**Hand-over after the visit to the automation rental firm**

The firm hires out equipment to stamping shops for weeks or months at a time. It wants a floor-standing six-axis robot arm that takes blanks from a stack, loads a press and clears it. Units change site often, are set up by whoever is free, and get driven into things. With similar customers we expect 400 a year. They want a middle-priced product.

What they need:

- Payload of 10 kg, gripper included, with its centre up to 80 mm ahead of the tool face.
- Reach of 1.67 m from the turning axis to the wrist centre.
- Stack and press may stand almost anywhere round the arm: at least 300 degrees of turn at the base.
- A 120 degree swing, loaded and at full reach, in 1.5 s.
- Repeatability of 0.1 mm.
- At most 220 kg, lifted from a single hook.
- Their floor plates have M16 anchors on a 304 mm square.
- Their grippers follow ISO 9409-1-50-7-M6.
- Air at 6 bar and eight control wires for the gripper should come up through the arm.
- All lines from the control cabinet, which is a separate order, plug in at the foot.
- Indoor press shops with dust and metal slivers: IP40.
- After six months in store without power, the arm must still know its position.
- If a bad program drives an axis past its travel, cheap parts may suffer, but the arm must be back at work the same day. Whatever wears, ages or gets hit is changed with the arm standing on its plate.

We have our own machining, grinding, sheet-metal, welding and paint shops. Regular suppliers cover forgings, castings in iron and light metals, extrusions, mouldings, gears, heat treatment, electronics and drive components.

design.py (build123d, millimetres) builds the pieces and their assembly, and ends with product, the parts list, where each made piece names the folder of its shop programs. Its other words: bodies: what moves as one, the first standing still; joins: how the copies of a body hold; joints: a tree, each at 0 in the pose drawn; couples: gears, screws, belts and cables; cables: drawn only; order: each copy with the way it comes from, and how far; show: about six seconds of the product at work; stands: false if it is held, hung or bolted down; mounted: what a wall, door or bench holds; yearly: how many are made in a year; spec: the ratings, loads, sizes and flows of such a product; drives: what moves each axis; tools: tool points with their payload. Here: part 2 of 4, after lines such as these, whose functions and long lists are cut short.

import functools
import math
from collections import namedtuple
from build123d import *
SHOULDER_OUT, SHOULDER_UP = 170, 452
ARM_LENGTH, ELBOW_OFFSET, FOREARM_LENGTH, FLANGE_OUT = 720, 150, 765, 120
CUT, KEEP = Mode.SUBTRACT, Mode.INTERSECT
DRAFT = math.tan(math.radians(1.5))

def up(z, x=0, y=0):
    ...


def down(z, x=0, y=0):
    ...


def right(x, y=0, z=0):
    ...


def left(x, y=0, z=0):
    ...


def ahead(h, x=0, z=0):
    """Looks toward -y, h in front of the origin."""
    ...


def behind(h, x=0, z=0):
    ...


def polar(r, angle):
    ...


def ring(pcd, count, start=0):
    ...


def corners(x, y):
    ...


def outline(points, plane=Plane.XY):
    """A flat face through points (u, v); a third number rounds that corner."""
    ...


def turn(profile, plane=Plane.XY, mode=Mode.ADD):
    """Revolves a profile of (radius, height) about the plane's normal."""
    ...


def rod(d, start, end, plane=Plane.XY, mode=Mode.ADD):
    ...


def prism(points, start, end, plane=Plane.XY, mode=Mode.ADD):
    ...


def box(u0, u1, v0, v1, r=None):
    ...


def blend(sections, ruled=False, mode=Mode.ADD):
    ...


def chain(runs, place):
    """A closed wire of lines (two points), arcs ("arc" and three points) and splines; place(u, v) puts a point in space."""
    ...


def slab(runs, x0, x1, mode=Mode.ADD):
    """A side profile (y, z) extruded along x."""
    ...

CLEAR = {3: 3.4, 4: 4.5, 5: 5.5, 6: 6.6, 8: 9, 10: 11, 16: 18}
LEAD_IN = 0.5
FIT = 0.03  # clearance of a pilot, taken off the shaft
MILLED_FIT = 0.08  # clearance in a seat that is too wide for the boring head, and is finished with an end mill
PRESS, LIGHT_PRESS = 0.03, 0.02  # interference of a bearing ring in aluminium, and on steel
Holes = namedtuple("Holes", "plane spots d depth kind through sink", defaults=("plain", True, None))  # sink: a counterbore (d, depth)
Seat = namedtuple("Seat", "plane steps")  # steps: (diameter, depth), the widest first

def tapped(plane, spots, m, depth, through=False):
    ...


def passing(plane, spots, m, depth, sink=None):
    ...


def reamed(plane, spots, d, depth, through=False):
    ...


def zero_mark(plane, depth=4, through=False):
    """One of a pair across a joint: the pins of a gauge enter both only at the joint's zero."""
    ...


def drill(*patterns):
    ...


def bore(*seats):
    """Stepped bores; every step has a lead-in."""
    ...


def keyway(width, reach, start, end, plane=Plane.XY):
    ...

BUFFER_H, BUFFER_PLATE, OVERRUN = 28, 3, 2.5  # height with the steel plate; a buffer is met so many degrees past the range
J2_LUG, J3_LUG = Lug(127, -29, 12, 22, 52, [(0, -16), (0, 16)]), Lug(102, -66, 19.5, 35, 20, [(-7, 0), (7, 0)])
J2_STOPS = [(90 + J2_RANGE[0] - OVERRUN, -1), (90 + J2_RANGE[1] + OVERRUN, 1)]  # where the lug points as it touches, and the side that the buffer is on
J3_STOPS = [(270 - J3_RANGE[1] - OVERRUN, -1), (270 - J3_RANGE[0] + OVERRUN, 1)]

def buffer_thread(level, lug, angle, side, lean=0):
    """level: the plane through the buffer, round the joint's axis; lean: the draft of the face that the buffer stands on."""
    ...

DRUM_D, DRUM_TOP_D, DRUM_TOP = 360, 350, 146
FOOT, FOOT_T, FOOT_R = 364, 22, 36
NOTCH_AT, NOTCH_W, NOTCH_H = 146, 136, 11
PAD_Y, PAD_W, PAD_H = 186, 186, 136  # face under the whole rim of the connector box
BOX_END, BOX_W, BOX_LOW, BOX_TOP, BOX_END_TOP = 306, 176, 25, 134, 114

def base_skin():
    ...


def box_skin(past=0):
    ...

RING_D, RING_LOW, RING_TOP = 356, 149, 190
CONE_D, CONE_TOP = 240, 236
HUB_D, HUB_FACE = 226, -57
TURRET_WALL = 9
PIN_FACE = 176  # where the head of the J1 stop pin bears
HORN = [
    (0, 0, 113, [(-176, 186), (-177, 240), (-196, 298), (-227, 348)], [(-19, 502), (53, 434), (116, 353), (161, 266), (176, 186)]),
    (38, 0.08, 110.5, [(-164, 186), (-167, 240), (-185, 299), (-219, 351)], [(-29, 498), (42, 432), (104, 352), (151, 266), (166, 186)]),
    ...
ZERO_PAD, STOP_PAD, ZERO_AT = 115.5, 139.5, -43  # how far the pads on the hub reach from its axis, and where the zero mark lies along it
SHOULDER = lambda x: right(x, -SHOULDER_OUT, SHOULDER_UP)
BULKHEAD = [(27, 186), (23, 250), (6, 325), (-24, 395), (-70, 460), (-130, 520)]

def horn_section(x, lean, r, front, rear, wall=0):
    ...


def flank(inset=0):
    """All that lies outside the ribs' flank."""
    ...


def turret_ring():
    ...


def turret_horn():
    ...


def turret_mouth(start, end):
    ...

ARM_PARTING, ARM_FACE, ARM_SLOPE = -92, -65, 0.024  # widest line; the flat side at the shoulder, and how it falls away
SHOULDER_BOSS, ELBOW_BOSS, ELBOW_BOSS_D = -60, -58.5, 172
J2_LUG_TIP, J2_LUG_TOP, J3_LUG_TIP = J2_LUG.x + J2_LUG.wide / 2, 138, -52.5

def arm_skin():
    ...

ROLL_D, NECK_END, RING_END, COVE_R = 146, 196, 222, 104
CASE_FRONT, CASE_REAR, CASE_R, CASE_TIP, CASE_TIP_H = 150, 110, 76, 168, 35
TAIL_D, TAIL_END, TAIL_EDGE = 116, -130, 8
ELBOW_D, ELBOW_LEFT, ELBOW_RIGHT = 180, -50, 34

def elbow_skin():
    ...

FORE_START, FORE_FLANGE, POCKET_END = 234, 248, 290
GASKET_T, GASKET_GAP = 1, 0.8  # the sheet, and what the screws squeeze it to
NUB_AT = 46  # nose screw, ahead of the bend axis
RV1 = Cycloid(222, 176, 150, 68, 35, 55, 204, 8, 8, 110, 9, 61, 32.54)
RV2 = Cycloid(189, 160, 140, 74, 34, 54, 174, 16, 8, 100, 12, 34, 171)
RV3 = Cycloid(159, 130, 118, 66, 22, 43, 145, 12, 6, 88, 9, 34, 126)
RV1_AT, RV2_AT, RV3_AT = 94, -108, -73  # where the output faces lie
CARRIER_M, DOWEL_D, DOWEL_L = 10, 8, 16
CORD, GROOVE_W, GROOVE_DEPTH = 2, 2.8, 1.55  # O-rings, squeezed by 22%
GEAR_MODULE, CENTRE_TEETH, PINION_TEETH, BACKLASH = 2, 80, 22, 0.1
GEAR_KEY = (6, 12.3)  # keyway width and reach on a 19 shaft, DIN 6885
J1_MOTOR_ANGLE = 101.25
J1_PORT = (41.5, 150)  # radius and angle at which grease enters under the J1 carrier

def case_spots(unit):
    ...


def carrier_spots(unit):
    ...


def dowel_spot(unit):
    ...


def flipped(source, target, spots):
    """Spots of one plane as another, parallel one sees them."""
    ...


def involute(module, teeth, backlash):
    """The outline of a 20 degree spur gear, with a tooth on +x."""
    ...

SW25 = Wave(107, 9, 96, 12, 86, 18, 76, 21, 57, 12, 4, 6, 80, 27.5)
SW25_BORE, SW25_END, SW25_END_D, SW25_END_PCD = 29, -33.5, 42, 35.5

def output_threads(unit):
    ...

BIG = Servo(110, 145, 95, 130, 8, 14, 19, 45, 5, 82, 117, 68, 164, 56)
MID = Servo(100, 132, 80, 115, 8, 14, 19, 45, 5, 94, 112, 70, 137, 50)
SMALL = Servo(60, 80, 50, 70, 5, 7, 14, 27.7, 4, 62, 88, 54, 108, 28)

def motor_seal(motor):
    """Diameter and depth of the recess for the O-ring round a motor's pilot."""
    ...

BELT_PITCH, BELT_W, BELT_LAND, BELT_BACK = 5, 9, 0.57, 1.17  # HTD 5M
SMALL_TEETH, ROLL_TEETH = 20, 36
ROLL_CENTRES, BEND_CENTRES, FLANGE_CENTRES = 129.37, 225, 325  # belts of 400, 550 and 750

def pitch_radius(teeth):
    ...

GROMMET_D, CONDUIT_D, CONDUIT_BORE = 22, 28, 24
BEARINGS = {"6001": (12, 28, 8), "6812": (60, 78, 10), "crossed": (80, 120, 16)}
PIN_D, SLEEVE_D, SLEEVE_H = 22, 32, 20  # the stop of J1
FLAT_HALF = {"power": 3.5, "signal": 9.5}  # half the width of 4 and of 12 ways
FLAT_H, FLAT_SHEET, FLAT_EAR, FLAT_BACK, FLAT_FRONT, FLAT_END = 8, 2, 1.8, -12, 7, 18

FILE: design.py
CELL_D, CELL_L, HOLDER_L = 14.5, 50.5, 56  # IEC size AA


def make_cell_holder():
    """M20 x 1.5 below z = 0."""
    with BuildPart() as holder:
        turn([(0, -HOLDER_L), (9, -HOLDER_L), (9, -8), (10, -7), (10, 0), (13, 0), (13, 8), (9, 8), (9, 2), (7.6, 2), (7.6, -CELL_L), (0, -CELL_L)])
    return holder.part


def make_cell_cap():
    with BuildPart() as cap:
        turn([(0, 0), (2.5, 0), (2.5, 2.5), (9, 2.5), (9, 8), (12, 8), (12, 13, 1), (0, 13)])
        prism(box(-1, 1, -9, 9), 11, 14, mode=CUT)
    return cap.part


def make_cell():
    with BuildPart() as cell:
        turn([(0, -CELL_L), (CELL_D / 2, -CELL_L, 0.5), (CELL_D / 2, -1.2, 0.5), (2.5, -1.2), (2.5, 0), (0, 0)])
    return cell.part


BAR_T, BAR_HOLES, BAR_WAYS = 9, 29, [6 * k - 21 for k in range(8)]


def make_earth_bar():
    """Eight ways along y, each with its clamping screw."""
    with BuildPart() as bar:
        prism(box(-BAR_HOLES - 4.5, BAR_HOLES + 4.5, -4.5, 4.5), 0, BAR_T)
        drill(passing(up(BAR_T), [(-BAR_HOLES, 0), (BAR_HOLES, 0)], 4, BAR_T), Holes(ahead(4.5), [(x, 4) for x in BAR_WAYS], 4, 9))
        for x in BAR_WAYS:
            rod(5, BAR_T, BAR_T + 2.5, up(0, x))
    return bar.part


def make_conduit_fitting():
    with BuildPart() as fitting:
        prism(ring(43.8, 6), 0, 6)
        turn([(0, -14), (14.5, -14), (14.5, -10), (16, -10), (16, 0), (18, 0), (18, 16), (16, 18), (0, 18)])
        rod(CONDUIT_BORE, -15, 19, mode=CUT)
    return fitting.part


CLIP_W, CLIP_LINER, CLIP_HOLE, CLIP_END, CLIP_LEGS = 15, 1.8, 25.2, 32.7, 2.2
CLIP_AXIS = CONDUIT_D / 2 + CLIP_LINER + 1


def make_p_clip_band():
    """The conduit runs along y; the legs lie on z = 0."""
    with BuildPart() as band:
        rod(2 * CLIP_AXIS, -CLIP_W / 2, CLIP_W / 2, ahead(0, 0, CLIP_AXIS))
        prism([(0, -CLIP_W / 2), (CLIP_END, -CLIP_W / 2, 6), (CLIP_END, CLIP_W / 2, 6), (0, CLIP_W / 2)], 0, CLIP_LEGS)
        rod(CONDUIT_D + 2 * CLIP_LINER, -CLIP_W, CLIP_W, ahead(0, 0, CLIP_AXIS), CUT)
        rod(6.4, -1, CLIP_LEGS + 1, up(0, CLIP_HOLE), CUT)
    return band.part


def make_p_clip_liner():
    r, w = CONDUIT_D / 2, CLIP_W / 2
    with BuildPart() as liner:
        turn([(r, -w - 1.2), (CLIP_AXIS, -w - 1.2), (CLIP_AXIS, -w), (r + CLIP_LINER, -w), (r + CLIP_LINER, w), (CLIP_AXIS, w), (CLIP_AXIS, w + 1.2), (r, w + 1.2)], ahead(0, 0, CLIP_AXIS))
    return liner.part


BUSH_D, BUSH_H, BUSH_SPREAD = 54, 6, 1.4
# The harness as it is wrapped to 28 across: each lead's diameter and its place
HARNESS = {"J1 power": (9, 3.5, 8.6), "J1 signal": (6, -4.3, 9.9), "J2 power": (9, 9.2, 1), "J2 signal": (6, 8.4, -6.8), "J3 power": (7, 1.5, -4.8), "J3 signal": (5, 1.5, 1.5),
           "J4 power": (6, -3.9, 3.6), "J4 signal": (5, -9.1, 6.8), "J5 power": (6, -10.8, 1.2), "J5 signal": (5, -10.4, -4.6), "J6 power": (6, -6.4, -8.8), "J6 signal": (5, -1.2, -11.3),
           "user": (5, 4, -10.6), "air": (6, -5, -2.6)}


def make_harness_bush():
    """Grips each lead where it leaves the J1 axis, and shuts the cable tube."""
    with BuildPart() as bush:
        with BuildSketch():
            Circle(BUSH_D / 2 + 0.9)
            for d, x, y in HARNESS.values():
                with Locations((BUSH_SPREAD * x, BUSH_SPREAD * y)):
                    Circle(d / 2, mode=CUT)
        extrude(amount=BUSH_H)
    return bush.part


GROMMET_HOLES = {"power": -3.6, "signal": 5.2}


def make_grommet(axis):
    """Grips the two leads of a motor; its flange lies on z = 0."""
    with BuildPart() as grommet:
        turn([(0, -11), (GROMMET_D / 2 + 0.2, -11), (GROMMET_D / 2 + 0.2, 0), (12.5, 0), (12.5, 1.5), (0, 1.5)])
        for kind, y in GROMMET_HOLES.items():
            rod(HARNESS[f"{axis} {kind}"][0], -12, 2, up(0, 0, y), CUT)
    return grommet.part


def make_earth_lug():
    with BuildPart() as lug:
        turn(box(2.65, 4.75, 0, 1))
        prism(box(3.5, 8, -2.4, 2.4), 0, 1)
        turn(box(1.8, 2.8, 7.5, 14), right(0, 0, 2.8))
    return lug.part


def make_air_fitting():
    with BuildPart() as fitting:
        prism(ring(16.1, 6, 30), 0, 5)
        turn([(2, -12), (5, -12), (5, 14), (2, 14)])
        rod(4, -1, 6, mode=CUT)
    return fitting.part


# ================================================================ made pieces
# ---------------------------------------------------------------- base
DECK_UNDER, DECK_TOP, DECK_BOSS = 83, 98, 73
DECK_FLAT, DECK_EDGE = 84, 168  # radii between which the deck tapers, from the boss under the reducer to the drum
ANCHOR = 152  # M16 anchor bolts on a 304 square
LID_D, LID_T, LID_DEPTH, LID_PCD, HATCH_D = 270, 2, 7, 252, 234
TUBE_D, TUBE_BORE, TUBE_FLANGE, TUBE_PCD, TUBE_TOP = 50, 44, 72, 63, 201
STOP_AT, TOOTH_W, TOOTH_TOP = 146, 14, 123  # the turret's pin meets the tooth 0.75 degrees past the range
BOX_SCREWS = [(x, z) for x in (-70, 70) for z in (46, 96)]
BOARD_L, BOARD_W, BOARD_T, BOARD_HOLES, BOARD_PLUGS = 50, 26, 1.6, 20, 10
CELL_PITCH, BACKUP_PITCH = 2, 2.5  # JST PH for the cell and JST XH for the encoders' line, so that neither lead fits the other's socket
BOARD_PLANE, BAR_PLANE = behind(-PAD_Y, -38, 104), behind(-PAD_Y, 38, 110)
BASE_CLIP = down(DECK_BOSS - 6, 0, 100)
CLIP_BOSS = BASE_CLIP.shift_origin(BASE_CLIP.from_local_coords((CLIP_HOLE, 0)))
DRUM_SIDE = lambda z: left((z - FOOT_T) / (DRUM_TOP - FOOT_T) * (DRUM_D - DRUM_TOP_D) / 2 - DRUM_D / 2, 0, z)
J1_FRAME = Pos(0, 0, RV1_AT)
BASE = dict(
    anchors=passing(down(0), corners(ANCHOR, ANCHOR), 16, FOOT_T),
    lid=tapped(down(LID_DEPTH), ring(LID_PCD, 6, 30), 4, 9, True),
    carrier=passing(down(DECK_BOSS), flipped(up(0), down(0), carrier_spots(RV1)), CARRIER_M, RV1_AT - DECK_BOSS),
    tube=tapped(down(DECK_BOSS), ring(TUBE_PCD, 4, 45), 4, 8),
    dowel=reamed(up(RV1_AT), dowel_spot(RV1), DOWEL_D, DOWEL_L / 2),
    grease=tapped(down(DECK_BOSS), flipped(up(0), down(0), [polar(*J1_PORT)]), 6, RV1_AT - DECK_BOSS, True),
    clip=tapped(CLIP_BOSS, [(0, 0)], 6, 12),
    clamping=tapped(up(DECK_TOP), ring(200, 4, 45), 8, DECK_TOP - DECK_BOSS, True),  # hold the casting on the machine, and are plugged
    drain=Holes(DRUM_SIDE(DECK_TOP), [(0, 5.2)], 10, 20),  # lets out what runs into the cup
    union=tapped(DRUM_SIDE(66), [(0, 0)], 10, 11, True),
    zero=zero_mark(DRUM_SIDE(DRUM_TOP - 8)),
    box=tapped(behind(-PAD_Y), BOX_SCREWS, 6, 12),
    board=tapped(BOARD_PLANE, [(-BOARD_HOLES, 0), (BOARD_HOLES, 0)], 3, 7.5),
    earth=tapped(BAR_PLANE, [(-BAR_HOLES, 0), (BAR_HOLES, 0)], 4, 9),
)
BASE_SEATS = dict(
    lid=Seat(down(0), [(LID_D + 1, LID_DEPTH)]),
    seal=Seat(down(DECK_BOSS), [(TUBE_D + 2 * GROOVE_DEPTH, GROOVE_W)]),  # for the O-ring round the cable tube
    reducer=Seat(up(DECK_TOP), [(RV1.out, DECK_TOP - RV1_AT), (TUBE_D, DECK_TOP - DECK_BOSS + 1)]),
)


def base_room(past=1):
    with BuildPart() as room:
        turn([(0, -past), (HATCH_D / 2, -past), (HATCH_D / 2, 16), (170, 16, 6), (DECK_EDGE, DECK_UNDER, 6), (DECK_FLAT, DECK_BOSS), (0, DECK_BOSS)])
        prism(box(-85, 85, 150, 200), 10, 100, mode=CUT)
        prism(box(-56, 56, 30, 78, 10), 140, PAD_Y + past, behind(0))
        rod(18, -15, 0, CLIP_BOSS, CUT)
    return room.part


def base_cup():
    with BuildPart() as cup:
        turn([(0, DECK_TOP), (165, DECK_TOP, 6), (167, DRUM_TOP + 6), (0, DRUM_TOP + 6)])
        for inner, outer, half, top in ((118, 172, TOOTH_W / 2, TOOTH_TOP), (112, 125, 20, TOOTH_TOP - 3)):  # the tooth of the J1 stop, between the drum and a buttress
            blend([outline(box(inner - d, outer + d, -half - d, half + d, 3), up(z)) for z, d in ((DECK_TOP - 1, 0.6), (top, 0))], ruled=True, mode=CUT)
    return cup.part


def make_base():
    with BuildPart() as base:
        add(base_skin())
        add([base_room(), base_cup()], mode=CUT)
        for side in (1, -1):
            prism(box(side * NOTCH_AT, side * 200, -NOTCH_W / 2, NOTCH_W / 2, 11), -1, NOTCH_H, mode=CUT)
        bore(*BASE_SEATS.values())
        drill(*BASE.values())
    return base.part


def make_closing_plate():
    with BuildPart() as plate:
        rod(LID_D, 0, LID_T)
        drill(passing(up(LID_T), BASE["lid"].spots, 4, LID_T))
    return plate.part


TUBE_HOLES = passing(down(-4), BASE["tube"].spots, 4, 4)
TUBE_PROFILE = [(TUBE_BORE / 2 + 3, -4), (TUBE_FLANGE / 2, -4), (TUBE_FLANGE / 2, 0), (TUBE_D / 2 - FIT / 2, 0), (TUBE_D / 2 - FIT / 2, TUBE_TOP - DECK_BOSS - 2),
                (TUBE_D / 2 - 1, TUBE_TOP - DECK_BOSS),
                (TUBE_BORE / 2 + 1, TUBE_TOP - DECK_BOSS), (TUBE_BORE / 2, TUBE_TOP - DECK_BOSS - 1), (TUBE_BORE / 2, 4)]


def make_cable_tube():
    with BuildPart() as tube:
        turn(TUBE_PROFILE)
        drill(TUBE_HOLES)
    return tube.part


# ---------------------------------------------------------------- connector box
BOX_WALL, BOX_BACK, PANEL_Z, PANEL_T = 5, 8, 71, 3
PANEL, PANEL_WINDOW, PANEL_SCREWS = (62, 38), (50, 27), corners(56, 32)
SOCKET_AT, SOCKET_HOLES, SOCKET_D = [(-30, 0), (30, 0)], 17.45, 38.4
AIR_AT, AIR_HOLE, EARTH_AT = (0, 18), 10.2, (0, -18)
PANEL_PLANE, USER_SPOT, USER_RELIEF = behind(-BOX_END, 0, PANEL_Z), (71.5, 0), 25  # plate and gasket clear the user socket's hexagon at any angle
CELL_PLANE, CELL_SPOT, CELL_BOSS = left(2.5 - BOX_W / 2, 205, PANEL_Z), 27, 7.5
BOX = dict(ties=passing(behind(-BOX_END), BOX_SCREWS, 6, BOX_BACK), panel=tapped(PANEL_PLANE, PANEL_SCREWS, 4, BOX_BACK, True),
           user=tapped(PANEL_PLANE, [USER_SPOT], 16, BOX_BACK, True), cell=tapped(CELL_PLANE, [(0, 0)], 20, CELL_BOSS, True))
PANEL_TAPS = tapped(up(PANEL_T), [(x + u, y + v) for x, y in SOCKET_AT for u, v in corners(SOCKET_HOLES, SOCKET_HOLES)], 3, PANEL_T, True)


def box_room(past=1):
    rows = [(PAD_Y - past, 0, BOX_TOP), (225, 1, 130), (265, 2, 123), (BOX_END - BOX_BACK, 3.3, BOX_END_TOP + 2)]
    with BuildPart() as room:
        blend([outline(box(-BOX_W / 2 + d + BOX_WALL, BOX_W / 2 - d - BOX_WALL, BOX_LOW + d + BOX_WALL, top - BOX_WALL, 7), ahead(-y)) for y, d, top in rows])
        blend([outline(box(-PANEL_WINDOW[0] - d, PANEL_WINDOW[0] + d, -PANEL_WINDOW[1] - d, PANEL_WINDOW[1] + d, 6), PANEL_PLANE.offset(h)) for h, d in ((-BOX_BACK - 1, 0.3), (past, 0))])
        rod(CELL_SPOT + 3, -CELL_BOSS, 0, CELL_PLANE, CUT)
    return room.part


def make_connector_box():
    with BuildPart() as part:
        add(box_skin())
        add(box_room(), mode=CUT)
        rod(CELL_SPOT, 0, 3, CELL_PLANE, CUT)
        drill(*BOX.values())
    return part.part


def make_connector_plate():
    with BuildPart() as plate:
        prism(box(-PANEL[0], PANEL[0], -PANEL[1], PANEL[1], 5), 0, PANEL_T)
        rod(USER_RELIEF, 0, PANEL_T, up(0, *USER_SPOT), CUT)
        drill(passing(up(PANEL_T), PANEL_SCREWS, 4, PANEL_T), Holes(up(PANEL_T), SOCKET_AT, SOCKET_D, PANEL_T), Holes(up(PANEL_T), [AIR_AT], AIR_HOLE, PANEL_T))
        drill(passing(up(PANEL_T), [EARTH_AT], 5, PANEL_T), PANEL_TAPS)
    return plate.part


def make_panel_gasket():
    with BuildPart() as gasket:
        prism(box(-PANEL[0], PANEL[0], -PANEL[1], PANEL[1], 5), 0, GASKET_T)
        rod(USER_RELIEF, 0, GASKET_T, up(0, *USER_SPOT), CUT)
        prism(box(-PANEL_WINDOW[0], PANEL_WINDOW[0], -PANEL_WINDOW[1], PANEL_WINDOW[1], 6), 0, GASKET_T, mode=CUT)
        drill(passing(up(GASKET_T), PANEL_SCREWS, 4, GASKET_T))
    return gasket.part


def make_battery_board():
    with BuildPart() as board:
        prism(box(-BOARD_L / 2, BOARD_L / 2, -BOARD_W / 2, BOARD_W / 2), 0, BOARD_T)
        drill(Holes(up(BOARD_T), [(-BOARD_HOLES, 0), (BOARD_HOLES, 0)], 3.2, BOARD_T))
    return board.part


# ---------------------------------------------------------------- turret
CRATER_FLOOR, J1_MOTOR_SEAT, J2_MOTOR_SEAT = 208, 212, -12
J1_MOTOR = polar(GEAR_MODULE * (CENTRE_TEETH + PINION_TEETH) / 2, J1_MOTOR_ANGLE)
REAR_BOSSES = [(J1_MOTOR[0] + u, J1_MOTOR[1] + v) for u, v in ring(BIG.pcd, 4, 45)[:2]]
J1_MOTOR_PAD = box(-56, 56, -56, 56, 18)  # stands out of the cone, so that the motor's O-ring has a seat all round
J2_MOTOR_TURN = 30  # its plugs point down and back
BAY_SIDE, GLAND_AT, GLAND_FACE = 64, (-22, 259), -60
LEADS_AT = (-14, 305)  # hole for the J1 motor's leads
PIN_PLANE, PIN_SPOT, PIN_SEAT_D, PIN_IN, PIN_SCREWS = up(PIN_FACE, -STOP_AT), 68, 46, PIN_FACE - RING_LOW, ring(56, 2, 90)
J2_SEAT = RV2_AT + RV2.over
J2_OUT = left(HUB_FACE, -SHOULDER_OUT, SHOULDER_UP)
J2_FLOOR = RV2_AT + RV2.length + 1
TURRET = dict(
    case1=tapped(down(RING_LOW), flipped(up(0), down(0), case_spots(RV1)), RV1.m, 18),
    stop=tapped(PIN_PLANE, PIN_SCREWS, 5, 11),
    motor1=tapped(up(J1_MOTOR_SEAT, *J1_MOTOR), ring(BIG.pcd, 4, 45), BIG.m, 14),
    drains=Holes(up(J1_MOTOR_SEAT), [(-118, 48), (-92, 104), (52, 128)], 6.6, 15),  # into the base's cup
    outlet1=tapped(up(CRATER_FLOOR), [(60, -40)], 6, CRATER_FLOOR - RING_LOW - 30, True),
    case2=tapped(J2_OUT.offset(HUB_FACE - J2_SEAT), flipped(SHOULDER(0), J2_OUT, case_spots(RV2)), RV2.m, 18),
    motor2=tapped(SHOULDER(J2_MOTOR_SEAT), ring(BIG.pcd, 4, 45 + J2_MOTOR_TURN), BIG.m, 13),
    outlet2=tapped(SHOULDER(J2_MOTOR_SEAT), [polar(64.5, 90 + J2_MOTOR_TURN)], 6, J2_MOTOR_SEAT - J2_FLOOR, True),
    leads=Holes(left(GLAND_FACE, *LEADS_AT), [(0, 0)], GROMMET_D, 16),
    gland=tapped(left(GLAND_FACE, *GLAND_AT), [(0, 0)], 32, 14, True),
    back_stop=buffer_thread(SHOULDER(J2_LUG.x), J2_LUG, *J2_STOPS[0], DRAFT),
    front_stop=buffer_thread(SHOULDER(J2_LUG.x), J2_LUG, *J2_STOPS[1], DRAFT),
    zero1=zero_mark(left(-RING_D / 2, 0, RING_LOW + 8)),
    zero2=zero_mark(up(SHOULDER_UP + ZERO_PAD - 0.3, ZERO_AT, -SHOULDER_OUT)),
)
TURRET_SEATS = dict(
    reducer1=Seat(down(RING_LOW), [(RV1.body, 14), (170, 30), (78, 41), (72, 50), (BUSH_D, CRATER_FLOOR - RING_LOW + 1)]),
    pin=Seat(PIN_PLANE, [(PIN_SEAT_D, PIN_IN + 0.5)]),
    motor1=Seat(up(J1_MOTOR_SEAT, *J1_MOTOR), [motor_seal(BIG), (BIG.pilot, 6), (56, 57)]),
    motor2=Seat(SHOULDER(J2_MOTOR_SEAT), [motor_seal(BIG), (BIG.pilot, 3)]),
    reducer2=Seat(J2_OUT, [(RV2.od + 1, J2_SEAT - HUB_FACE), (RV2.body, J2_FLOOR - HUB_FACE), (BIG.pilot, J2_MOTOR_SEAT - HUB_FACE + 1)]),
)


def turret_groove(stock=0):
    """The room under the cone."""
    with BuildPart() as groove:
        turn([(115, RING_LOW - stock - 1), (169, RING_LOW - stock - 1), (169, RING_TOP - 4, 5), (121, CONE_TOP - 13, 3), (115, CONE_TOP - 13)])
        rod(76, 100, 240, up(0, *J1_MOTOR), CUT)
        prism(box(-190, J1_MOTOR[0] + 92, -4, 190), J1_MOTOR_SEAT - 14, 240, mode=CUT)
        rod(PIN_SPOT + 8, 100, 240, up(0, -STOP_AT), CUT)
        prism(box(-190, -100, -22, 22), 100, 240, mode=CUT)  # rib that feeds the ring
        for spot in REAR_BOSSES:
            rod(22, RING_TOP - 2, 240, up(0, *spot), CUT)
    return groove.part


@functools.cache
def turret_inside():
    with BuildPart() as room:
        blend([horn_section(*row, wall=TURRET_WALL) for row in HORN])
        add(flank(TURRET_WALL + 1), mode=CUT)
        prism(box(-400, 400, 100, 700), -10, TURRET_WALL, right(0), CUT)
    return room.part


def behind_bulkhead(offset, x0, x1, floor=None):
    curve = [(y + offset, z) for y, z in BULKHEAD]
    nape = (-130 + offset, 620)
    with BuildPart() as part:
        slab([curve, [curve[-1], nape], [nape, (260, 620)], [(260, 620), (260, 170)], [(260, 170), (curve[0][0], 170)], [(curve[0][0], 170), curve[0]]], x0, x1)
        if floor:
            prism(box(-300, 300, -300, 300), 0, floor, mode=CUT)
    return part.part


@functools.cache
def turret_pocket():
    """The room round the J2 motor, down to the cone."""
    with BuildPart() as pocket:
        add(turret_inside())
        add(behind_bulkhead(0, -100, 200), mode=CUT)
        rod(196, J2_MOTOR_SEAT - 2, 20, SHOULDER(0))
        slab([[(-154, 190), (-155, 262), (-162, 305), (-172, 328)], [(-172, 328), (-110, 346), (-66, 395), (-42, 420)], [(-42, 420), (3, 325), (21, 250), (25, 190)],
              [(25, 190), (-154, 190)]], HUB_FACE + 11, 20)
        add(turret_mouth(30, 140))
        rod(144, J2_MOTOR_SEAT - 5, J2_MOTOR_SEAT, SHOULDER(0), CUT)
        prism(box(20, 46, 248, 340, 12), -50, 24, ahead(0))  # slot to the rear bay
    return pocket.part


@functools.cache
def turret_hump():
    """The hollow of the rear rib."""
    with BuildPart() as hump:
        add(turret_inside())
        add(behind_bulkhead(9, 30, 200), mode=KEEP)
    return hump.part


@functools.cache
def turret_crater():
    with BuildPart() as crater:
        turn([(0, CRATER_FLOOR), (104, CRATER_FLOOR, 5), (110, CONE_TOP + 1), (0, CONE_TOP + 1)])
        add(behind_bulkhead(-3, -200, 200), mode=CUT)
        prism(box(-200, HUB_FACE + 13, -200, 200), 100, 300, mode=CUT)
    return crater.part


@functools.cache
def turret_bay():
    """Where the J1 motor stands."""
    with BuildPart() as bay:
        add(behind_bulkhead(10.5, -160, BAY_SIDE, J1_MOTOR_SEAT))
        prism(box(-400, -10, 360, 700), -200, 200, right(0), CUT)
        prism(box(-160, GLAND_FACE - 1, 8, 60), J1_MOTOR_SEAT, CONE_TOP + 4)
        with BuildPart():  # evens out the deck beside the web
            turn([(0, J1_MOTOR_SEAT), (104, J1_MOTOR_SEAT, 5), (109, CONE_TOP + 1), (0, CONE_TOP + 1)])
            prism(box(GLAND_FACE - 1, 200, -200, 200), 100, 300, mode=CUT)
    return bay.part


def turret_bosses():
    with BuildPart() as bosses:
        for spot, r in ((GLAND_AT, 24), (LEADS_AT, 16)):
            turn([(0, 0), (r, 0), (r + 1, -9), (0, -9)], left(GLAND_FACE, *spot))
    return bosses.part


@functools.cache
def turret_body():
    with BuildPart() as turret:
        add(turret_horn())
        add(turret_pocket(), mode=CUT)
        add(turret_hump(), mode=CUT)
        add([turret_ring(), turret_bosses()])
        for room in (turret_crater(), turret_bay(), turret_groove()):
            add(room, mode=CUT)
        rod(20, RING_TOP + 1, J1_MOTOR_SEAT, up(0, *REAR_BOSSES[1]))
        prism(J1_MOTOR_PAD, J1_MOTOR_SEAT - 13.5, J1_MOTOR_SEAT, up(0, *J1_MOTOR))
    return turret.part


def make_turret():
    with BuildPart() as turret:
        add(turret_body())
        rod(PIN_SPOT, 0, CONE_TOP - PIN_FACE, PIN_PLANE, CUT)
        bore(*TURRET_SEATS.values())
        drill(*TURRET.values())
    return turret.part


# The stop pin goes in from outside, through the turret's rim: with its two screws out, it is drawn by the M8 thread in its head, sleeve and all, to be looked at or changed.
PIN_HEAD, PIN_TIP, PIN_PLAY = 6, DECK_TOP + 3 - PIN_FACE, 0.1
PIN_PROFILE = [(0, PIN_TIP), (PIN_D / 2 - 1, PIN_TIP), (PIN_D / 2, PIN_TIP + 1), (PIN_D / 2, -PIN_IN - 4), (PIN_D / 2 + 1, -PIN_IN - 1.5), (PIN_D / 2 + 3, -PIN_IN), (PIN_SEAT_D / 2 - 1, -PIN_IN),
               ((PIN_SEAT_D - PIN_PLAY) / 2, 1 - PIN_IN), ((PIN_SEAT_D - PIN_PLAY) / 2, 0), (PIN_SPOT / 2 - 1, 0), (PIN_SPOT / 2 - 1, PIN_HEAD), (0, PIN_HEAD)]
PIN = dict(screws=passing(up(PIN_HEAD), PIN_SCREWS, 5, PIN_HEAD), puller=tapped(up(PIN_HEAD), [(0, 0)], 8, 12))


def make_stop_pin():
    with BuildPart() as pin:
        turn(PIN_PROFILE)
        drill(*PIN.values())
    return pin.part


PINION_FACE, PINION_END = 14, BIG.shaft_l + 2  # z as the motor's
PINION_PROFILE = [(BIG.shaft / 2 + 0.5, BIG.shoulder), (16, BIG.shoulder), (16, PINION_END - PINION_FACE), (GEAR_MODULE * (PINION_TEETH + 2) / 2, PINION_END - PINION_FACE),
                  (GEAR_MODULE * (PINION_TEETH + 2) / 2, PINION_END), (BIG.shaft / 2, PINION_END), (BIG.shaft / 2, BIG.shoulder + 0.5)]


def make_j1_pinion():
    with BuildPart() as pinion:
        turn([*PINION_PROFILE[:2], (16, PINION_END), *PINION_PROFILE[5:]])
        extrude(Pos(0, 0, PINION_END - PINION_FACE) * involute(GEAR_MODULE, PINION_TEETH, BACKLASH), PINION_FACE, dir=(0, 0, 1))
        rod(BIG.shaft, 0, PINION_END, mode=CUT)
        keyway(*GEAR_KEY, 0, PINION_END)
    return pinion.part


# ---------------------------------------------------------------- upper arm
ARM_WALL, SHOULDER_FLOOR, ELBOW_FLOOR = 6, RV2_AT - 16, RV3_AT - 16
HUB_BACK, LUG_PAD_HALF, LUG_PAD_END = -100, 24, 175  # inside the wall, a wedge ties the shoulder's lug to the back of the hub
CLIPS = [(86, SHOULDER_FLOOR - 6), (ARM_LENGTH - 175, ELBOW_FLOOR - 22)]  # along the arm, and the tops of their bosses

ARM_HOLES = dict(
    shoulder=passing(left(SHOULDER_FLOOR), flipped(right(0), left(0), carrier_spots(RV2)), CARRIER_M, 16),
    elbow=passing(left(ELBOW_FLOOR, 0, ARM_LENGTH), flipped(right(0), left(0), carrier_spots(RV3)), CARRIER_M, 16),
    shoulder_nipple=tapped(left(SHOULDER_FLOOR), [(0, 0)], 6, 16, True),
    elbow_nipple=tapped(left(ELBOW_FLOOR, 0, ARM_LENGTH), [(0, 0)], 6, 16, True),
    shoulder_clip=tapped(left(CLIPS[0][1], 0, CLIPS[0][0]), [(CLIP_HOLE, 0)], 6, 12),
    elbow_clip=tapped(left(CLIPS[1][1], 0, CLIPS[1][0]), [(CLIP_HOLE, 0)], 6, 12),
    clamping=Holes(right(ELBOW_BOSS), [(-20, 101), (20, 101), (-12, ARM_LENGTH - 74), (12, ARM_LENGTH - 74)], 6.6, ELBOW_BOSS - SHOULDER_FLOOR),  # hold the casting on the machine
    shoulder_dowel=reamed(right(RV2_AT), dowel_spot(RV2), DOWEL_D, DOWEL_L / 2),
    elbow_dowel=reamed(right(RV3_AT, 0, ARM_LENGTH), dowel_spot(RV3), DOWEL_D, DOWEL_L / 2),
    zero2=zero_mark(up(J2_LUG_TOP, ZERO_AT), J2_LUG_TOP - ZERO_PAD - 1.5, True),  # one pin goes through the lug into the turret's pad
    zero3=zero_mark(behind(2.6 - ELBOW_BOSS_D / 2, -70, ARM_LENGTH)),
)
ARM_SEATS = dict(
    shoulder=Seat(right(SHOULDER_BOSS), [(RV2.od + 5, 25), (RV2.body + 4, 43), (RV2.out, SHOULDER_BOSS - RV2_AT)]),
    elbow=Seat(right(ELBOW_BOSS, 0, ARM_LENGTH), [(RV3.body + 4, 9.5), (RV3.out, ELBOW_BOSS - RV3_AT)]),
)
ARM_POCKETS = [(0, 72, 150, 27, SHOULDER_FLOOR), (ARM_LENGTH, 58, ARM_LENGTH - 185, 34, ELBOW_FLOOR)]  # hub, radius, tip, its radius, floor


def pear(hub, r, tip, tip_r, x):
    """The outline of an opening for the screws and the conduit."""
    way, angle = math.copysign(1, tip - hub), math.degrees(math.asin((r - tip_r) / abs(tip - hub)))
    (y0, z0), (y1, z1) = polar(r, angle), polar(tip_r, angle)
    a, b = (y0, hub + way * z0), (y1, tip + way * z1)
    runs = [["arc", (-a[0], a[1]), (0, hub - way * r), a], [a, b], ["arc", b, (0, tip + way * tip_r), (-b[0], b[1])], [(-b[0], b[1]), (-a[0], a[1])]]
    return chain(runs, lambda y, z: (x, y, z))


@functools.cache
def arm_room():
    rows = ((103, 68, -134), (150, 59, -147), (260, 53.5, -153.5), (380, 51.5, -154), (490, 51.5, -154), (580, 55, -149), (650, 58, -134))  # along the arm, half width, roof
    sections = []
    for z, w, roof in rows:
        floor = ARM_FACE - ARM_SLOPE * z - ARM_WALL - 1
        side = [(floor, w, 6), (roof + 26, w - 3, 30), (roof, w - 15, 12)]
        sections.append(outline([*side, *[(x, -y, r) for x, y, r in side[::-1]]], up(z)))
    with BuildPart() as room:
        blend(sections)
        for hub, r, tip, tip_r, floor in ARM_POCKETS:
            blend([pear(hub, r + depth * DRAFT, tip, tip_r + depth * DRAFT, floor - depth) for depth in (0, 80)], ruled=True)
        rod(2 * 110, HUB_BACK, -50, right(0), CUT)
        prism([(ARM_FACE, 100), (HUB_BACK, 100), (HUB_BACK, J2_LUG.r, 10), (ARM_FACE - ARM_WALL, LUG_PAD_END), (ARM_FACE, LUG_PAD_END)], -LUG_PAD_HALF, LUG_PAD_HALF, ahead(0), CUT)
        for z, top in CLIPS:
            turn([(0, 0), (7.5, 0), (8.5, -28), (0, -28)], left(top, -CLIP_HOLE, z), CUT)
        rod(2 * 83, ELBOW_FLOOR + 1, -50, right(0, 0, ARM_LENGTH), CUT)
    return room.part


def make_upper_arm():
    with BuildPart() as arm:
        add(arm_skin())
        add(arm_room(), mode=CUT)
        bore(*ARM_SEATS.values())
        drill(*ARM_HOLES.values())
    return arm.part


# ---------------------------------------------------------------- elbow housing
ELBOW = lambda x: right(x, 0, -ELBOW_OFFSET)
J3_OUT, J3_SEAT = left(ELBOW_LEFT, 0, -ELBOW_OFFSET), RV3_AT + RV3.over
ADAPTER_D, ADAPTER_SEAT, ADAPTER_T, ADAPTER_PCD = 146, 26, 12, 128
ADAPTER_PILOT, ADAPTER_PILOT_L = 94, 9  # pressed into a bore that is ground in line with the reducer's seat: the motor lies within 0.03 of the reducer's axis
ROLL_SEAT, BELT_ROOM, MOTOR_PAD = 170, (119, 144), 88
CROSSED_BORE, CROSSED_D, CROSSED_W = BEARINGS["crossed"]
CROSSED_AT, RING_SCREWS = NECK_END - 3, ring(136, 16, 11.25)  # the bearing of J4 and the screws of its ring
COLLAR_D, COLLAR_END = 128, CROSSED_AT + CROSSED_W - 0.5  # holds that bearing, in a seat that is ground in line with the reducer's
BELT_COVER_AT, BELT_COVER_T, BELT_COVER_R, BELT_COVER_U = 139, 12, COVE_R + 1, -9
BELT_COVER_SCREWS = [(ROLL_CENTRES + BELT_COVER_U, z) for z in (-40, 40)]
STOP_SEAT, STOP_T, STOP_R = J3_LUG.x + J3_LUG.wide / 2, J3_LUG.wide, 129
STOP_RADII, STOP_PAD_ENDS = (88, 112), (97, 154)  # of the pad that the stop is screwed to
STOP_SCREWS = [polar(sum(STOP_RADII) / 2, 105 + 14 * k) for k in range(4)]
VALVE_SCREWS = [(0, 65), (0, 105)]  # for the bracket of the gripper's valve
# The robot is lifted by one eye on the tail, with the upper arm upright and the forearm level: the eye then stands plumb over the centre of mass, 0.9 m above it.
# Steadying lines are tied round the upper arm
CRANE_PLANE, CRANE_BOSS, CRANE_DEPTH = up(TAIL_D / 2 + 3, 0, 30), 34, 23
ROLL_PLATE_SCREWS, OUTLET3 = [(u, side * v) for u, v in ((-26, 38.5), (8, 36)) for side in (1, -1)], behind(-89.8, 4, -ELBOW_OFFSET)
TAIL_COVER_D, TAIL_PCD, TAIL_HATCH, USER_AT, TAIL_AIR_AT = 98, 86, 70, (0, 22), (20, 11)
TAIL_GLAND, TAIL_GLAND_D, TAIL_GLAND_FACE, TAIL_PANEL = 50, 46, -62, (30, 92, 18)
PANEL_RECESS = (TAIL_PANEL[0] + 4, TAIL_PANEL[1] - 4, 4 - TAIL_PANEL[2], TAIL_PANEL[2] - 4, 6.5)
ELBOW_HOLES = dict(
    case=tapped(J3_OUT.offset(ELBOW_LEFT - J3_SEAT), flipped(ELBOW(0), J3_OUT, case_spots(RV3)), RV3.m, 16),
    adapter=tapped(ELBOW(ADAPTER_SEAT), ring(ADAPTER_PCD, 8, 22.5), 6, 13),
    leads=Holes(right(TAIL_D / 2 - 2, 74), [(0, 0)], GROMMET_D, 11),
    socket=tapped(right(TAIL_D / 2 - 2, 48), [(0, 0)], 16, 11, True),  # the J4 motor plugs in here
    gland=tapped(left(TAIL_GLAND_FACE, -TAIL_GLAND), [(0, 0)], 32, 14, True),
    roll=tapped(ahead(ROLL_SEAT), ring(SW25.pcd, SW25.count, 180 / SW25.count), 4, 9),
    plate=tapped(behind(CASE_REAR, ROLL_CENTRES), [(-u, v) for u, v in ROLL_PLATE_SCREWS], 5, 12),
    duct=Holes(OUTLET3, [(0, 0)], 5, 44),
    outlet=tapped(OUTLET3, [(0, 0)], 6, 9),
    cover=tapped(behind(TAIL_END), ring(TAIL_PCD, 4, 45), 4, 10, True),
    ring=tapped(ahead(NECK_END), RING_SCREWS, 4, 10.5),
    belt_cover=passing(behind(CASE_REAR), [(-x, z) for x, z in BELT_COVER_SCREWS], 4, BELT_COVER_AT - CASE_REAR),
    stop=tapped(J3_OUT.offset(ELBOW_LEFT - STOP_SEAT), flipped(ELBOW(0), J3_OUT, STOP_SCREWS), 8, 16),
    valve=tapped(up(TAIL_D / 2), VALVE_SCREWS, 6, 9),
    crane=tapped(CRANE_PLANE, [(0, 0)], 12, CRANE_DEPTH, True),
    zero=zero_mark(behind(1.3 - ELBOW_D / 2, ELBOW_LEFT + 8, -ELBOW_OFFSET)),
)
ELBOW_SEATS = dict(
    reducer=Seat(J3_OUT, [(RV3.od + 1, J3_SEAT - ELBOW_LEFT), (RV3.body, RV3_AT + RV3.length + 1 - ELBOW_LEFT), (ADAPTER_PILOT, ADAPTER_SEAT - ELBOW_LEFT + 1)]),
    adapter=Seat(ELBOW(ELBOW_RIGHT), [(ADAPTER_D + 0.6, ELBOW_RIGHT - ADAPTER_SEAT), (ADAPTER_PILOT + 2 * GROOVE_W, ELBOW_RIGHT - ADAPTER_SEAT + GROOVE_DEPTH),
                                      (ADAPTER_PILOT, ELBOW_RIGHT - ADAPTER_SEAT + 4)]),
    roll=Seat(ahead(COLLAR_END), [(CROSSED_D, COLLAR_END - CROSSED_AT), (SW25.od + 3, COLLAR_END - ROLL_SEAT), (SW25.pilot, COLLAR_END - CASE_FRONT + 1)]),
    motor=Seat(behind(CASE_REAR, ROLL_CENTRES), [(SMALL.pilot, BELT_ROOM[0] - CASE_REAR + 1)]),
)


@functools.cache
def elbow_room():
    with BuildPart() as room:
        wall = TAIL_D / 2 - 6
        turn([(0, TAIL_END - 5), (TAIL_HATCH / 2, TAIL_END - 5), (TAIL_HATCH / 2, TAIL_END + 10), (wall, TAIL_END + 10, 3), (wall, 114), (68, 121, 4), (68, CASE_FRONT, 4), (0, CASE_FRONT)], ahead(0))
        prism([(28, -61), (CASE_TIP - 7, -29, 5), (CASE_TIP - 7, 29, 5), (28, 61)], *BELT_ROOM, ahead(0))
        for x, z in BELT_COVER_SCREWS:
            rod(11, CASE_REAR, CASE_FRONT, ahead(0, x, z), CUT)
        for x, y in VALVE_SCREWS:
            rod(16, wall - 9, wall + 3, up(0, x, y), CUT)
        rod(CRANE_BOSS - 6, -CRANE_DEPTH, 0, CRANE_PLANE, CUT)
        rod(50, -70, TAIL_GLAND_FACE + 14, right(0, -TAIL_GLAND), CUT)
        prism(box(TAIL_PANEL[0] - 4, TAIL_PANEL[1] + 4, -TAIL_PANEL[2] - 4, TAIL_PANEL[2] + 4, 6), TAIL_D / 2 - 13, 70, right(0), CUT)
    return room.part


def stop_pad(x):
    """A section of the pad under the J3 stop."""
    d, (a, b) = (ELBOW_LEFT - x) * DRAFT, STOP_PAD_ENDS
    inner, outer = ([polar(r, angle) for angle in (a + 0.6 * d, (a + b) / 2, b - 0.6 * d)] for r in (STOP_RADII[0] + d, STOP_RADII[1] - d))
    return chain([["arc", *inner], [inner[2], outer[2]], ["arc", *outer[::-1]], [outer[0], inner[0]]], lambda y, z: ELBOW(x).from_local_coords((y, z)))


@functools.cache
def elbow_outside():
    with BuildPart() as part:
        add(elbow_skin())
        turn([(0, 0), (TAIL_GLAND_D / 2, 0), (TAIL_GLAND_D / 2 + 1, -14), (0, -14)], left(TAIL_GLAND_FACE, -TAIL_GLAND))
        blend([outline(box(TAIL_PANEL[0] - d, TAIL_PANEL[1] + d, -TAIL_PANEL[2] - d, TAIL_PANEL[2] + d, 7), right(x)) for x, d in ((TAIL_D / 2 + 2, 0), (TAIL_D / 2 - 10, 1))])
        blend([stop_pad(ELBOW_LEFT + 2), stop_pad(STOP_SEAT)])
        rod(CRANE_BOSS, -8, 0, CRANE_PLANE)
        rod(COLLAR_D - MILLED_FIT, NECK_END, COLLAR_END, ahead(0))
    return part.part


def make_elbow_housing():
    with BuildPart() as housing:
        add(elbow_outside())
        add(elbow_room(), mode=CUT)
        prism(box(MOTOR_PAD, 180, -70, 70), 90, CASE_REAR, ahead(0), CUT)
        prism(box(*PANEL_RECESS), TAIL_D / 2 - 2, 70, right(0), CUT)
        with BuildPart(mode=CUT):  # the belt case is open beyond the cove
            prism(box(70, 180, -70, 70), BELT_COVER_AT, CASE_FRONT + 10, ahead(0))
            rod(2 * BELT_COVER_R, CASE_REAR, NECK_END, ahead(0), CUT)
        bore(*ELBOW_SEATS.values())
        drill(*ELBOW_HOLES.values())
    return housing.part


def case_half(x):
    """Half the height of the belt case."""
    return CASE_R - 3 + (CASE_TIP_H + 4 - CASE_R) * (x - 20) / (CASE_TIP - 23)


BELT_COVER_EDGE, BELT_COVER_CORNER = 5, 6
BELT_COVER_OUTLINE = [(70, -case_half(70)), *[(CASE_TIP, side * case_half(CASE_TIP), BELT_COVER_CORNER) for side in (-1, 1)], (70, case_half(70))]
BELT_COVER_TAPS = tapped(down(0), flipped(up(0), down(0), BELT_COVER_SCREWS), 4, 7.5)


def make_belt_cover():
    """Off, it bares the J4 motor's pulley and both spans of its belt; z = 0 on its seat."""
    with BuildPart() as cover:
        prism(BELT_COVER_OUTLINE, 0, BELT_COVER_T)
        fillet([edge for edge in cover.edges().group_by(Axis.Z)[-1] if edge.center().X > 71], BELT_COVER_EDGE)
        rod(2 * BELT_COVER_R + 0.8, -1, BELT_COVER_T + 1, mode=CUT)
        drill(BELT_COVER_TAPS)
    return cover.part


STOP_HOLES = passing(down(0), flipped(up(0), down(0), STOP_SCREWS), 8, STOP_T, (14, 8.5))
STOP_THREADS = [buffer_thread(up(STOP_T / 2), J3_LUG, *stop) for stop in J3_STOPS]


def make_j3_stop():
    """A steel sector with a buffer on each end"""
    with BuildPart() as stop:
        with BuildSketch():
            Circle(STOP_R)
            Circle(STOP_RADII[0], mode=CUT)
            for angle, side in J3_STOPS:
                with Locations(Rot(0, 0, angle) * Pos(0, side * (J3_LUG.half + BUFFER_H + 150))):
                    Rectangle(300, 300, mode=KEEP)
            fillet(vertices(), 1.5)
        extrude(amount=STOP_T)
        drill(STOP_HOLES, *STOP_THREADS)
    return stop.part


ADAPTER_PROFILE = [(ADAPTER_PILOT / 2 - 0.5, -ADAPTER_PILOT_L), ((ADAPTER_PILOT + PRESS) / 2, 0.5 - ADAPTER_PILOT_L), ((ADAPTER_PILOT + PRESS) / 2, 0), (ADAPTER_D / 2 - 0.5, 0),
                   (ADAPTER_D / 2, 0.5), (ADAPTER_D / 2, ADAPTER_T - 1), (ADAPTER_D / 2 - 1, ADAPTER_T),
                   (MID.pilot / 2 + GROOVE_W, ADAPTER_T), (MID.pilot / 2 + GROOVE_W, ADAPTER_T - GROOVE_DEPTH), (MID.pilot / 2 + LEAD_IN, ADAPTER_T - GROOVE_DEPTH),
                   (MID.pilot / 2, ADAPTER_T - GROOVE_DEPTH - LEAD_IN), (MID.pilot / 2, -ADAPTER_PILOT_L)]
ADAPTER = dict(screws=passing(up(ADAPTER_T), ELBOW_HOLES["adapter"].spots, 6, ADAPTER_T, (11, 6.5)), motor=tapped(up(ADAPTER_T), ring(MID.pcd, 4, 45), MID.m, ADAPTER_T, True))


def make_motor_adapter():
    with BuildPart() as plate:
        turn(ADAPTER_PROFILE)
        drill(*ADAPTER.values())
    return plate.part


# The leads of J5 and J6 are plugged together on a bracket that comes out of the tail with its cover. Unplugged, they let the J4 belt off, and leave with the forearm.
# z = 0 on the cover's inside
BRACKET_FACE, BRACKET_TOE, BRACKET_H, BRACKET_R, BRACKET_EDGES = -3, 16, 56, 2, (-28, 3)
FLAT_ROWS, FLAT_AT = {"J5": -19, "J6": -6}, {"power": 46, "signal": 24}  # across the bracket, and up its web
BRACKET_HOLES = passing(up(FLAT_SHEET), [(8, v) for v in FLAT_ROWS.values()], 4, FLAT_SHEET)
BRACKET_SCREWS = passing(up(LID_T), flipped(ahead(0), behind(0), BRACKET_HOLES.spots), 4, LID_T)
FLAT_WINDOWS = [(v, z, FLAT_H + 0.2, 2 * (FLAT_HALF[kind] + FLAT_EAR)) for v in FLAT_ROWS.values() for kind, z in FLAT_AT.items()]  # middle and size


def make_socket_bracket():
    back = BRACKET_FACE - FLAT_SHEET
    section = [(BRACKET_TOE, 0), (BRACKET_TOE, FLAT_SHEET), (BRACKET_FACE, FLAT_SHEET, BRACKET_R), (BRACKET_FACE, BRACKET_H), (back, BRACKET_H), (back, 0, BRACKET_R + FLAT_SHEET)]
    with BuildPart() as bracket:
        prism(section, -BRACKET_EDGES[1], -BRACKET_EDGES[0], ahead(0))
        for v, z, wide, high in FLAT_WINDOWS:
            prism(box(-wide / 2, wide / 2, -high / 2, high / 2), back, BRACKET_FACE, right(0, v, z), CUT)
        drill(BRACKET_HOLES)
    return bracket.part


def make_tail_cover():
    with BuildPart() as cover:
        rod(TAIL_COVER_D, 0, LID_T)
        drill(passing(up(LID_T), ELBOW_HOLES["cover"].spots, 4, LID_T), Holes(up(LID_T), [TAIL_AIR_AT], AIR_HOLE, LID_T), Holes(up(LID_T), [USER_AT], 16.2, LID_T), BRACKET_SCREWS)
    return cover.part


# ---------------------------------------------------------------- J4: a crossed roller bearing carries the forearm, and the reducer only turns it
INNER_SHOULDER, OUTER_SHOULDER = 45.5, 55.5
NIP = 0.3  # left open under the bearing ring and under the roll flange, so that their screws clamp the bearing's rings, which may be 0.1 narrow, and nothing else
RING_T, RING_SEAT = RING_END - NECK_END, CROSSED_AT + CROSSED_W - NECK_END  # z = 0 on the neck
RING_PROFILE = [(COLLAR_D / 2 + LEAD_IN, NIP), (ROLL_D / 2 - 0.3, NIP), (ROLL_D / 2, NIP + 0.3), (ROLL_D / 2, RING_T - 0.5), (ROLL_D / 2 - 0.5, RING_T), (OUTER_SHOULDER, RING_T),
                (OUTER_SHOULDER, RING_SEAT), (COLLAR_D / 2, RING_SEAT), (COLLAR_D / 2, NIP + LEAD_IN)]
RING = dict(screws=passing(up(RING_T), RING_SCREWS, 4, RING_T - NIP, (7.5, 10)), zero=zero_mark(right(ROLL_D / 2, 0, 12)))


def make_bearing_ring():
    with BuildPart() as part:
        turn(RING_PROFILE)
        drill(*RING.values())
    return part.part


ROLL_OUT = ROLL_SEAT + SW25.out_z
HUB_SEAT, HUB_PILOT, HUB_RECESS = CROSSED_AT - ROLL_OUT, 4, 2.5  # z = 0 on the reducer's output
HUB_T, HUB_BORE = HUB_SEAT + CROSSED_W + HUB_PILOT - NIP, 28
# Bearing seat (js5) and recess (H6) are ground in one holding: the flexspline lies within 0.03 of the circular spline's axis
HUB_PROFILE = [(SW25.out / 2 + LEAD_IN, -HUB_RECESS), (INNER_SHOULDER - 0.5, -HUB_RECESS), (INNER_SHOULDER, 0.5 - HUB_RECESS), (INNER_SHOULDER, HUB_SEAT), (CROSSED_BORE / 2, HUB_SEAT),
               (CROSSED_BORE / 2, HUB_T - 0.5), (CROSSED_BORE / 2 - 0.5, HUB_T), (HUB_BORE / 2, HUB_T), (HUB_BORE / 2, 0), (SW25.out / 2, 0), (SW25.out / 2, LEAD_IN - HUB_RECESS)]
HUB = dict(output=passing(up(HUB_T), output_threads(SW25).spots, SW25.out_m, HUB_T, (7.5, HUB_T - 14.5)), flange=tapped(up(HUB_T), ring(64, 12, 15), 6, 12))


def make_roll_hub():
    with BuildPart() as hub:
        turn(HUB_PROFILE)
        drill(*HUB.values())
    return hub.part


# ---------------------------------------------------------------- roll flange and guard tube: z = 0 on the floor of the flange's recess
ROLL_FLOOR = ROLL_OUT + HUB_T + NIP
ROLL_BACK, ROLL_FRONT, SPIGOT_D, SPIGOT_L = RING_END + 1 - ROLL_FLOOR, FORE_START - ROLL_FLOOR, 80, 3
GUARD_D, GUARD_BORE, GUARD_HEAD, GUARD_L = 27, 24, 36, 125
FORE_SCREWS = [polar(61, quarter + side) for quarter in range(0, 360, 90) for side in (-17, 17)]
ROLL_PROFILE = [(CROSSED_BORE / 2 + LEAD_IN, -HUB_PILOT), (INNER_SHOULDER, -HUB_PILOT), (INNER_SHOULDER, ROLL_BACK), (ROLL_D / 2 - 0.5, ROLL_BACK), (ROLL_D / 2, ROLL_BACK + 0.5),
                (ROLL_D / 2, ROLL_FRONT - 0.5), (ROLL_D / 2 - 0.5, ROLL_FRONT),
                (SPIGOT_D / 2 - FIT / 2, ROLL_FRONT), (SPIGOT_D / 2 - FIT / 2, ROLL_FRONT + SPIGOT_L - 0.5), (SPIGOT_D / 2 - 0.5, ROLL_FRONT + SPIGOT_L),
                (GUARD_HEAD / 2 + 0.2, ROLL_FRONT + SPIGOT_L), (GUARD_HEAD / 2 + 0.2, ROLL_FRONT + SPIGOT_L - 2), (GUARD_D / 2, ROLL_FRONT + SPIGOT_L - 2), (GUARD_D / 2, 0),
                ((CROSSED_BORE + FIT) / 2, 0), ((CROSSED_BORE + FIT) / 2, LEAD_IN - HUB_PILOT)]
ROLL = dict(hub=passing(up(ROLL_FRONT + SPIGOT_L), HUB["flange"].spots, 6, ROLL_FRONT + SPIGOT_L, (11, 10)),
            forearm=tapped(up(ROLL_FRONT), FORE_SCREWS, 6, ROLL_FRONT - ROLL_BACK, True), zero=zero_mark(right(ROLL_D / 2, 0, (ROLL_BACK + ROLL_FRONT) / 2)))
GUARD_PROFILE = [(GUARD_BORE / 2 + 0.5, 2), (GUARD_HEAD / 2, 2), (GUARD_HEAD / 2, 0), (GUARD_D / 2 - 0.025, 0), (GUARD_D / 2 - 0.025, 0.5 - GUARD_L), (GUARD_D / 2 - 0.5, -GUARD_L),
                 (GUARD_BORE / 2, -GUARD_L), (GUARD_BORE / 2, 1.5)]


def make_roll_flange():
    with BuildPart() as flange:
        turn(ROLL_PROFILE)
        drill(*ROLL.values())
    return flange.part


def make_guard_tube():
    with BuildPart() as tube:
        turn(GUARD_PROFILE)
    return tube.part


# ---------------------------------------------------------------- pulleys: the teeth run from z = 0 to their face width
PULLEY_FACE, PULLEY_RIM, PULLEY_CAP_D = 11, 1.5, 37
GROOVE_R, GROOVE_DEEP, GROOVE_FLANK, GROOVE_TIP = 1.6, 2.2, 8, 0.5  # HTD 5M: radius of the floor, depth, angle of a flank, radius of a tip
BELT_AT, BEND_BELT_AT = 67, 69  # where the teeth begin on the wrist's axis, for J6 and for J5
MOTOR_TEETH_AT = 17  # and on a motor's shaft
PLATE_T = 6  # the slotted plates on which the three small motors slide to tension their belts
ROLL_TEETH_AT = CASE_REAR - PLATE_T + MOTOR_TEETH_AT
ROLL_HUB = ROLL_SEAT + SW25_END - ROLL_TEETH_AT - PULLEY_FACE


def tip_radius(teeth):
    return round(pitch_radius(teeth) - BELT_LAND, 2)


def small_pulley(bore_d, hub):
    r, rim = tip_radius(SMALL_TEETH), PULLEY_CAP_D / 2
    back = [(bore_d / 2 + 0.3, -hub), (11, -hub), (11, -PULLEY_RIM)] if hub > PULLEY_RIM else [(bore_d / 2 + 0.3, -hub)]
    return [*back, (rim, -PULLEY_RIM), (rim, 0), (r, 0), (r, PULLEY_FACE), (bore_d / 2, PULLEY_FACE), (bore_d / 2, 0.3 - hub)]


MOTOR_PULLEY = small_pulley(SMALL.shaft, MOTOR_TEETH_AT - SMALL.shoulder)
WRIST_PULLEY = small_pulley(10, PULLEY_RIM)
ROLL_PULLEY = [(SW25_END_D / 2, -ROLL_HUB - 2), (24, -ROLL_HUB - 2), (24, -PULLEY_RIM), (31.5, -PULLEY_RIM), (31.5, 0), (tip_radius(ROLL_TEETH), 0), (tip_radius(ROLL_TEETH), PULLEY_FACE),
               (SW25_BORE / 2, PULLEY_FACE), (SW25_BORE / 2, -ROLL_HUB), (SW25_END_D / 2, -ROLL_HUB)]
ROLL_PULLEY_HOLES = passing(up(PULLEY_FACE), ring(SW25_END_PCD, 6), 3, PULLEY_FACE + ROLL_HUB)
PULLEY_KEYS = {SMALL.shaft: (5, 9.3), 10: (3, 6.4)}  # keyway width and reach, DIN 6885


def groove_side(teeth):
    """The +y side of the groove on +x: where floor and flank meet, where flank and tip meet, the middle of the tip, and its end on the tip circle."""
    r, along, across = tip_radius(teeth), Vector(*polar(1, GROOVE_FLANK)), Vector(*polar(1, GROOVE_FLANK + 90))
    foot = Vector(r - GROOVE_DEEP + GROOVE_R, 0) + GROOVE_R * across
    aside = foot.dot(across) + GROOVE_TIP
    centre = aside * across + math.sqrt((r - GROOVE_TIP) ** 2 - aside ** 2) * along
    out = centre.normalized()
    return [(p.X, p.Y) for p in (foot, *[centre + GROOVE_TIP * way for way in (-across, (out - across).normalized(), out)])]


def make_pulley(profile, teeth, bore_d=None):
    r, side = tip_radius(teeth), groove_side(teeth)
    a, b, c, d = side
    e, f, g, h = [(x, -y) for x, y in side]
    runs = [["arc", e, (r - GROOVE_DEEP, 0), a], [a, b], ["arc", b, c, d], [d, (r + 1, 0)], [(r + 1, 0), h], ["arc", h, g, f], [f, e]]
    with BuildPart() as pulley:
        turn(profile)
        with BuildSketch():
            with PolarLocations(0, teeth):
                add(Face(chain(runs, lambda x, y: (x, y, 0))))
        extrude(amount=PULLEY_FACE, dir=(0, 0, 1), mode=CUT)
        if bore_d:
            keyway(*PULLEY_KEYS[bore_d], -20, PULLEY_FACE)
        else:
            drill(ROLL_PULLEY_HOLES)
    return pulley.part


def make_motor_pulley():
    return make_pulley(MOTOR_PULLEY, SMALL_TEETH, SMALL.shaft)


def make_wrist_pulley():
    return make_pulley(WRIST_PULLEY, SMALL_TEETH, 10)


def make_roll_pulley():
    return make_pulley(ROLL_PULLEY, ROLL_TEETH)


def make_pulley_cap():
    with BuildPart() as cap:
        turn(box(CLEAR[4] / 2, PULLEY_CAP_D / 2, 0, LID_T))
    return cap.part


# ---------------------------------------------------------------- forearm
FORE_WALL, CHANNEL_FLOOR, BEND_SEAT, BEARING_SEAT, SEAT_D = 6, 47, 51, 54, 81
PLATE5_SEAT, PLATE6_SEAT = BEND_BELT_AT - MOTOR_TEETH_AT, BELT_AT - MOTOR_TEETH_AT
MOTOR5_AT, MOTOR6_AT = FOREARM_LENGTH - BEND_CENTRES, FOREARM_LENGTH - FLANGE_CENTRES
COVER_SCREWS = [(-h, z) for h in (735, 620, 500, 385) for z in (-41, 41)] + [(-FOREARM_LENGTH - NUB_AT, 0)]
PLATE, PLATE_SCREWS = (52, 31), corners(42, 20)
PLUGS_AT, PLUG_SEAT, PLUG_PLATE, PLUG_WINDOW, PLUG_SCREWS = 381, CHANNEL_FLOOR - 1.5, (22, 29), (11, 25), corners(16.5, 20)  # the sockets of the wrist motors, under the near cover
PLUG_POCKETS = [((PLUG_PLATE[0] + 1, PLUG_PLATE[1] + 1), CHANNEL_FLOOR, PLUG_SEAT), (PLUG_WINDOW, PLUG_SEAT, 39)]  # half sizes, top, floor
SPIGOT_RELIEF = 0.3  # open ahead of the roll flange's spigot and the J6 reducer's pilot, so that only the face under the screws bears
BEND_AXIS = lambda x: right(x, -FOREARM_LENGTH)
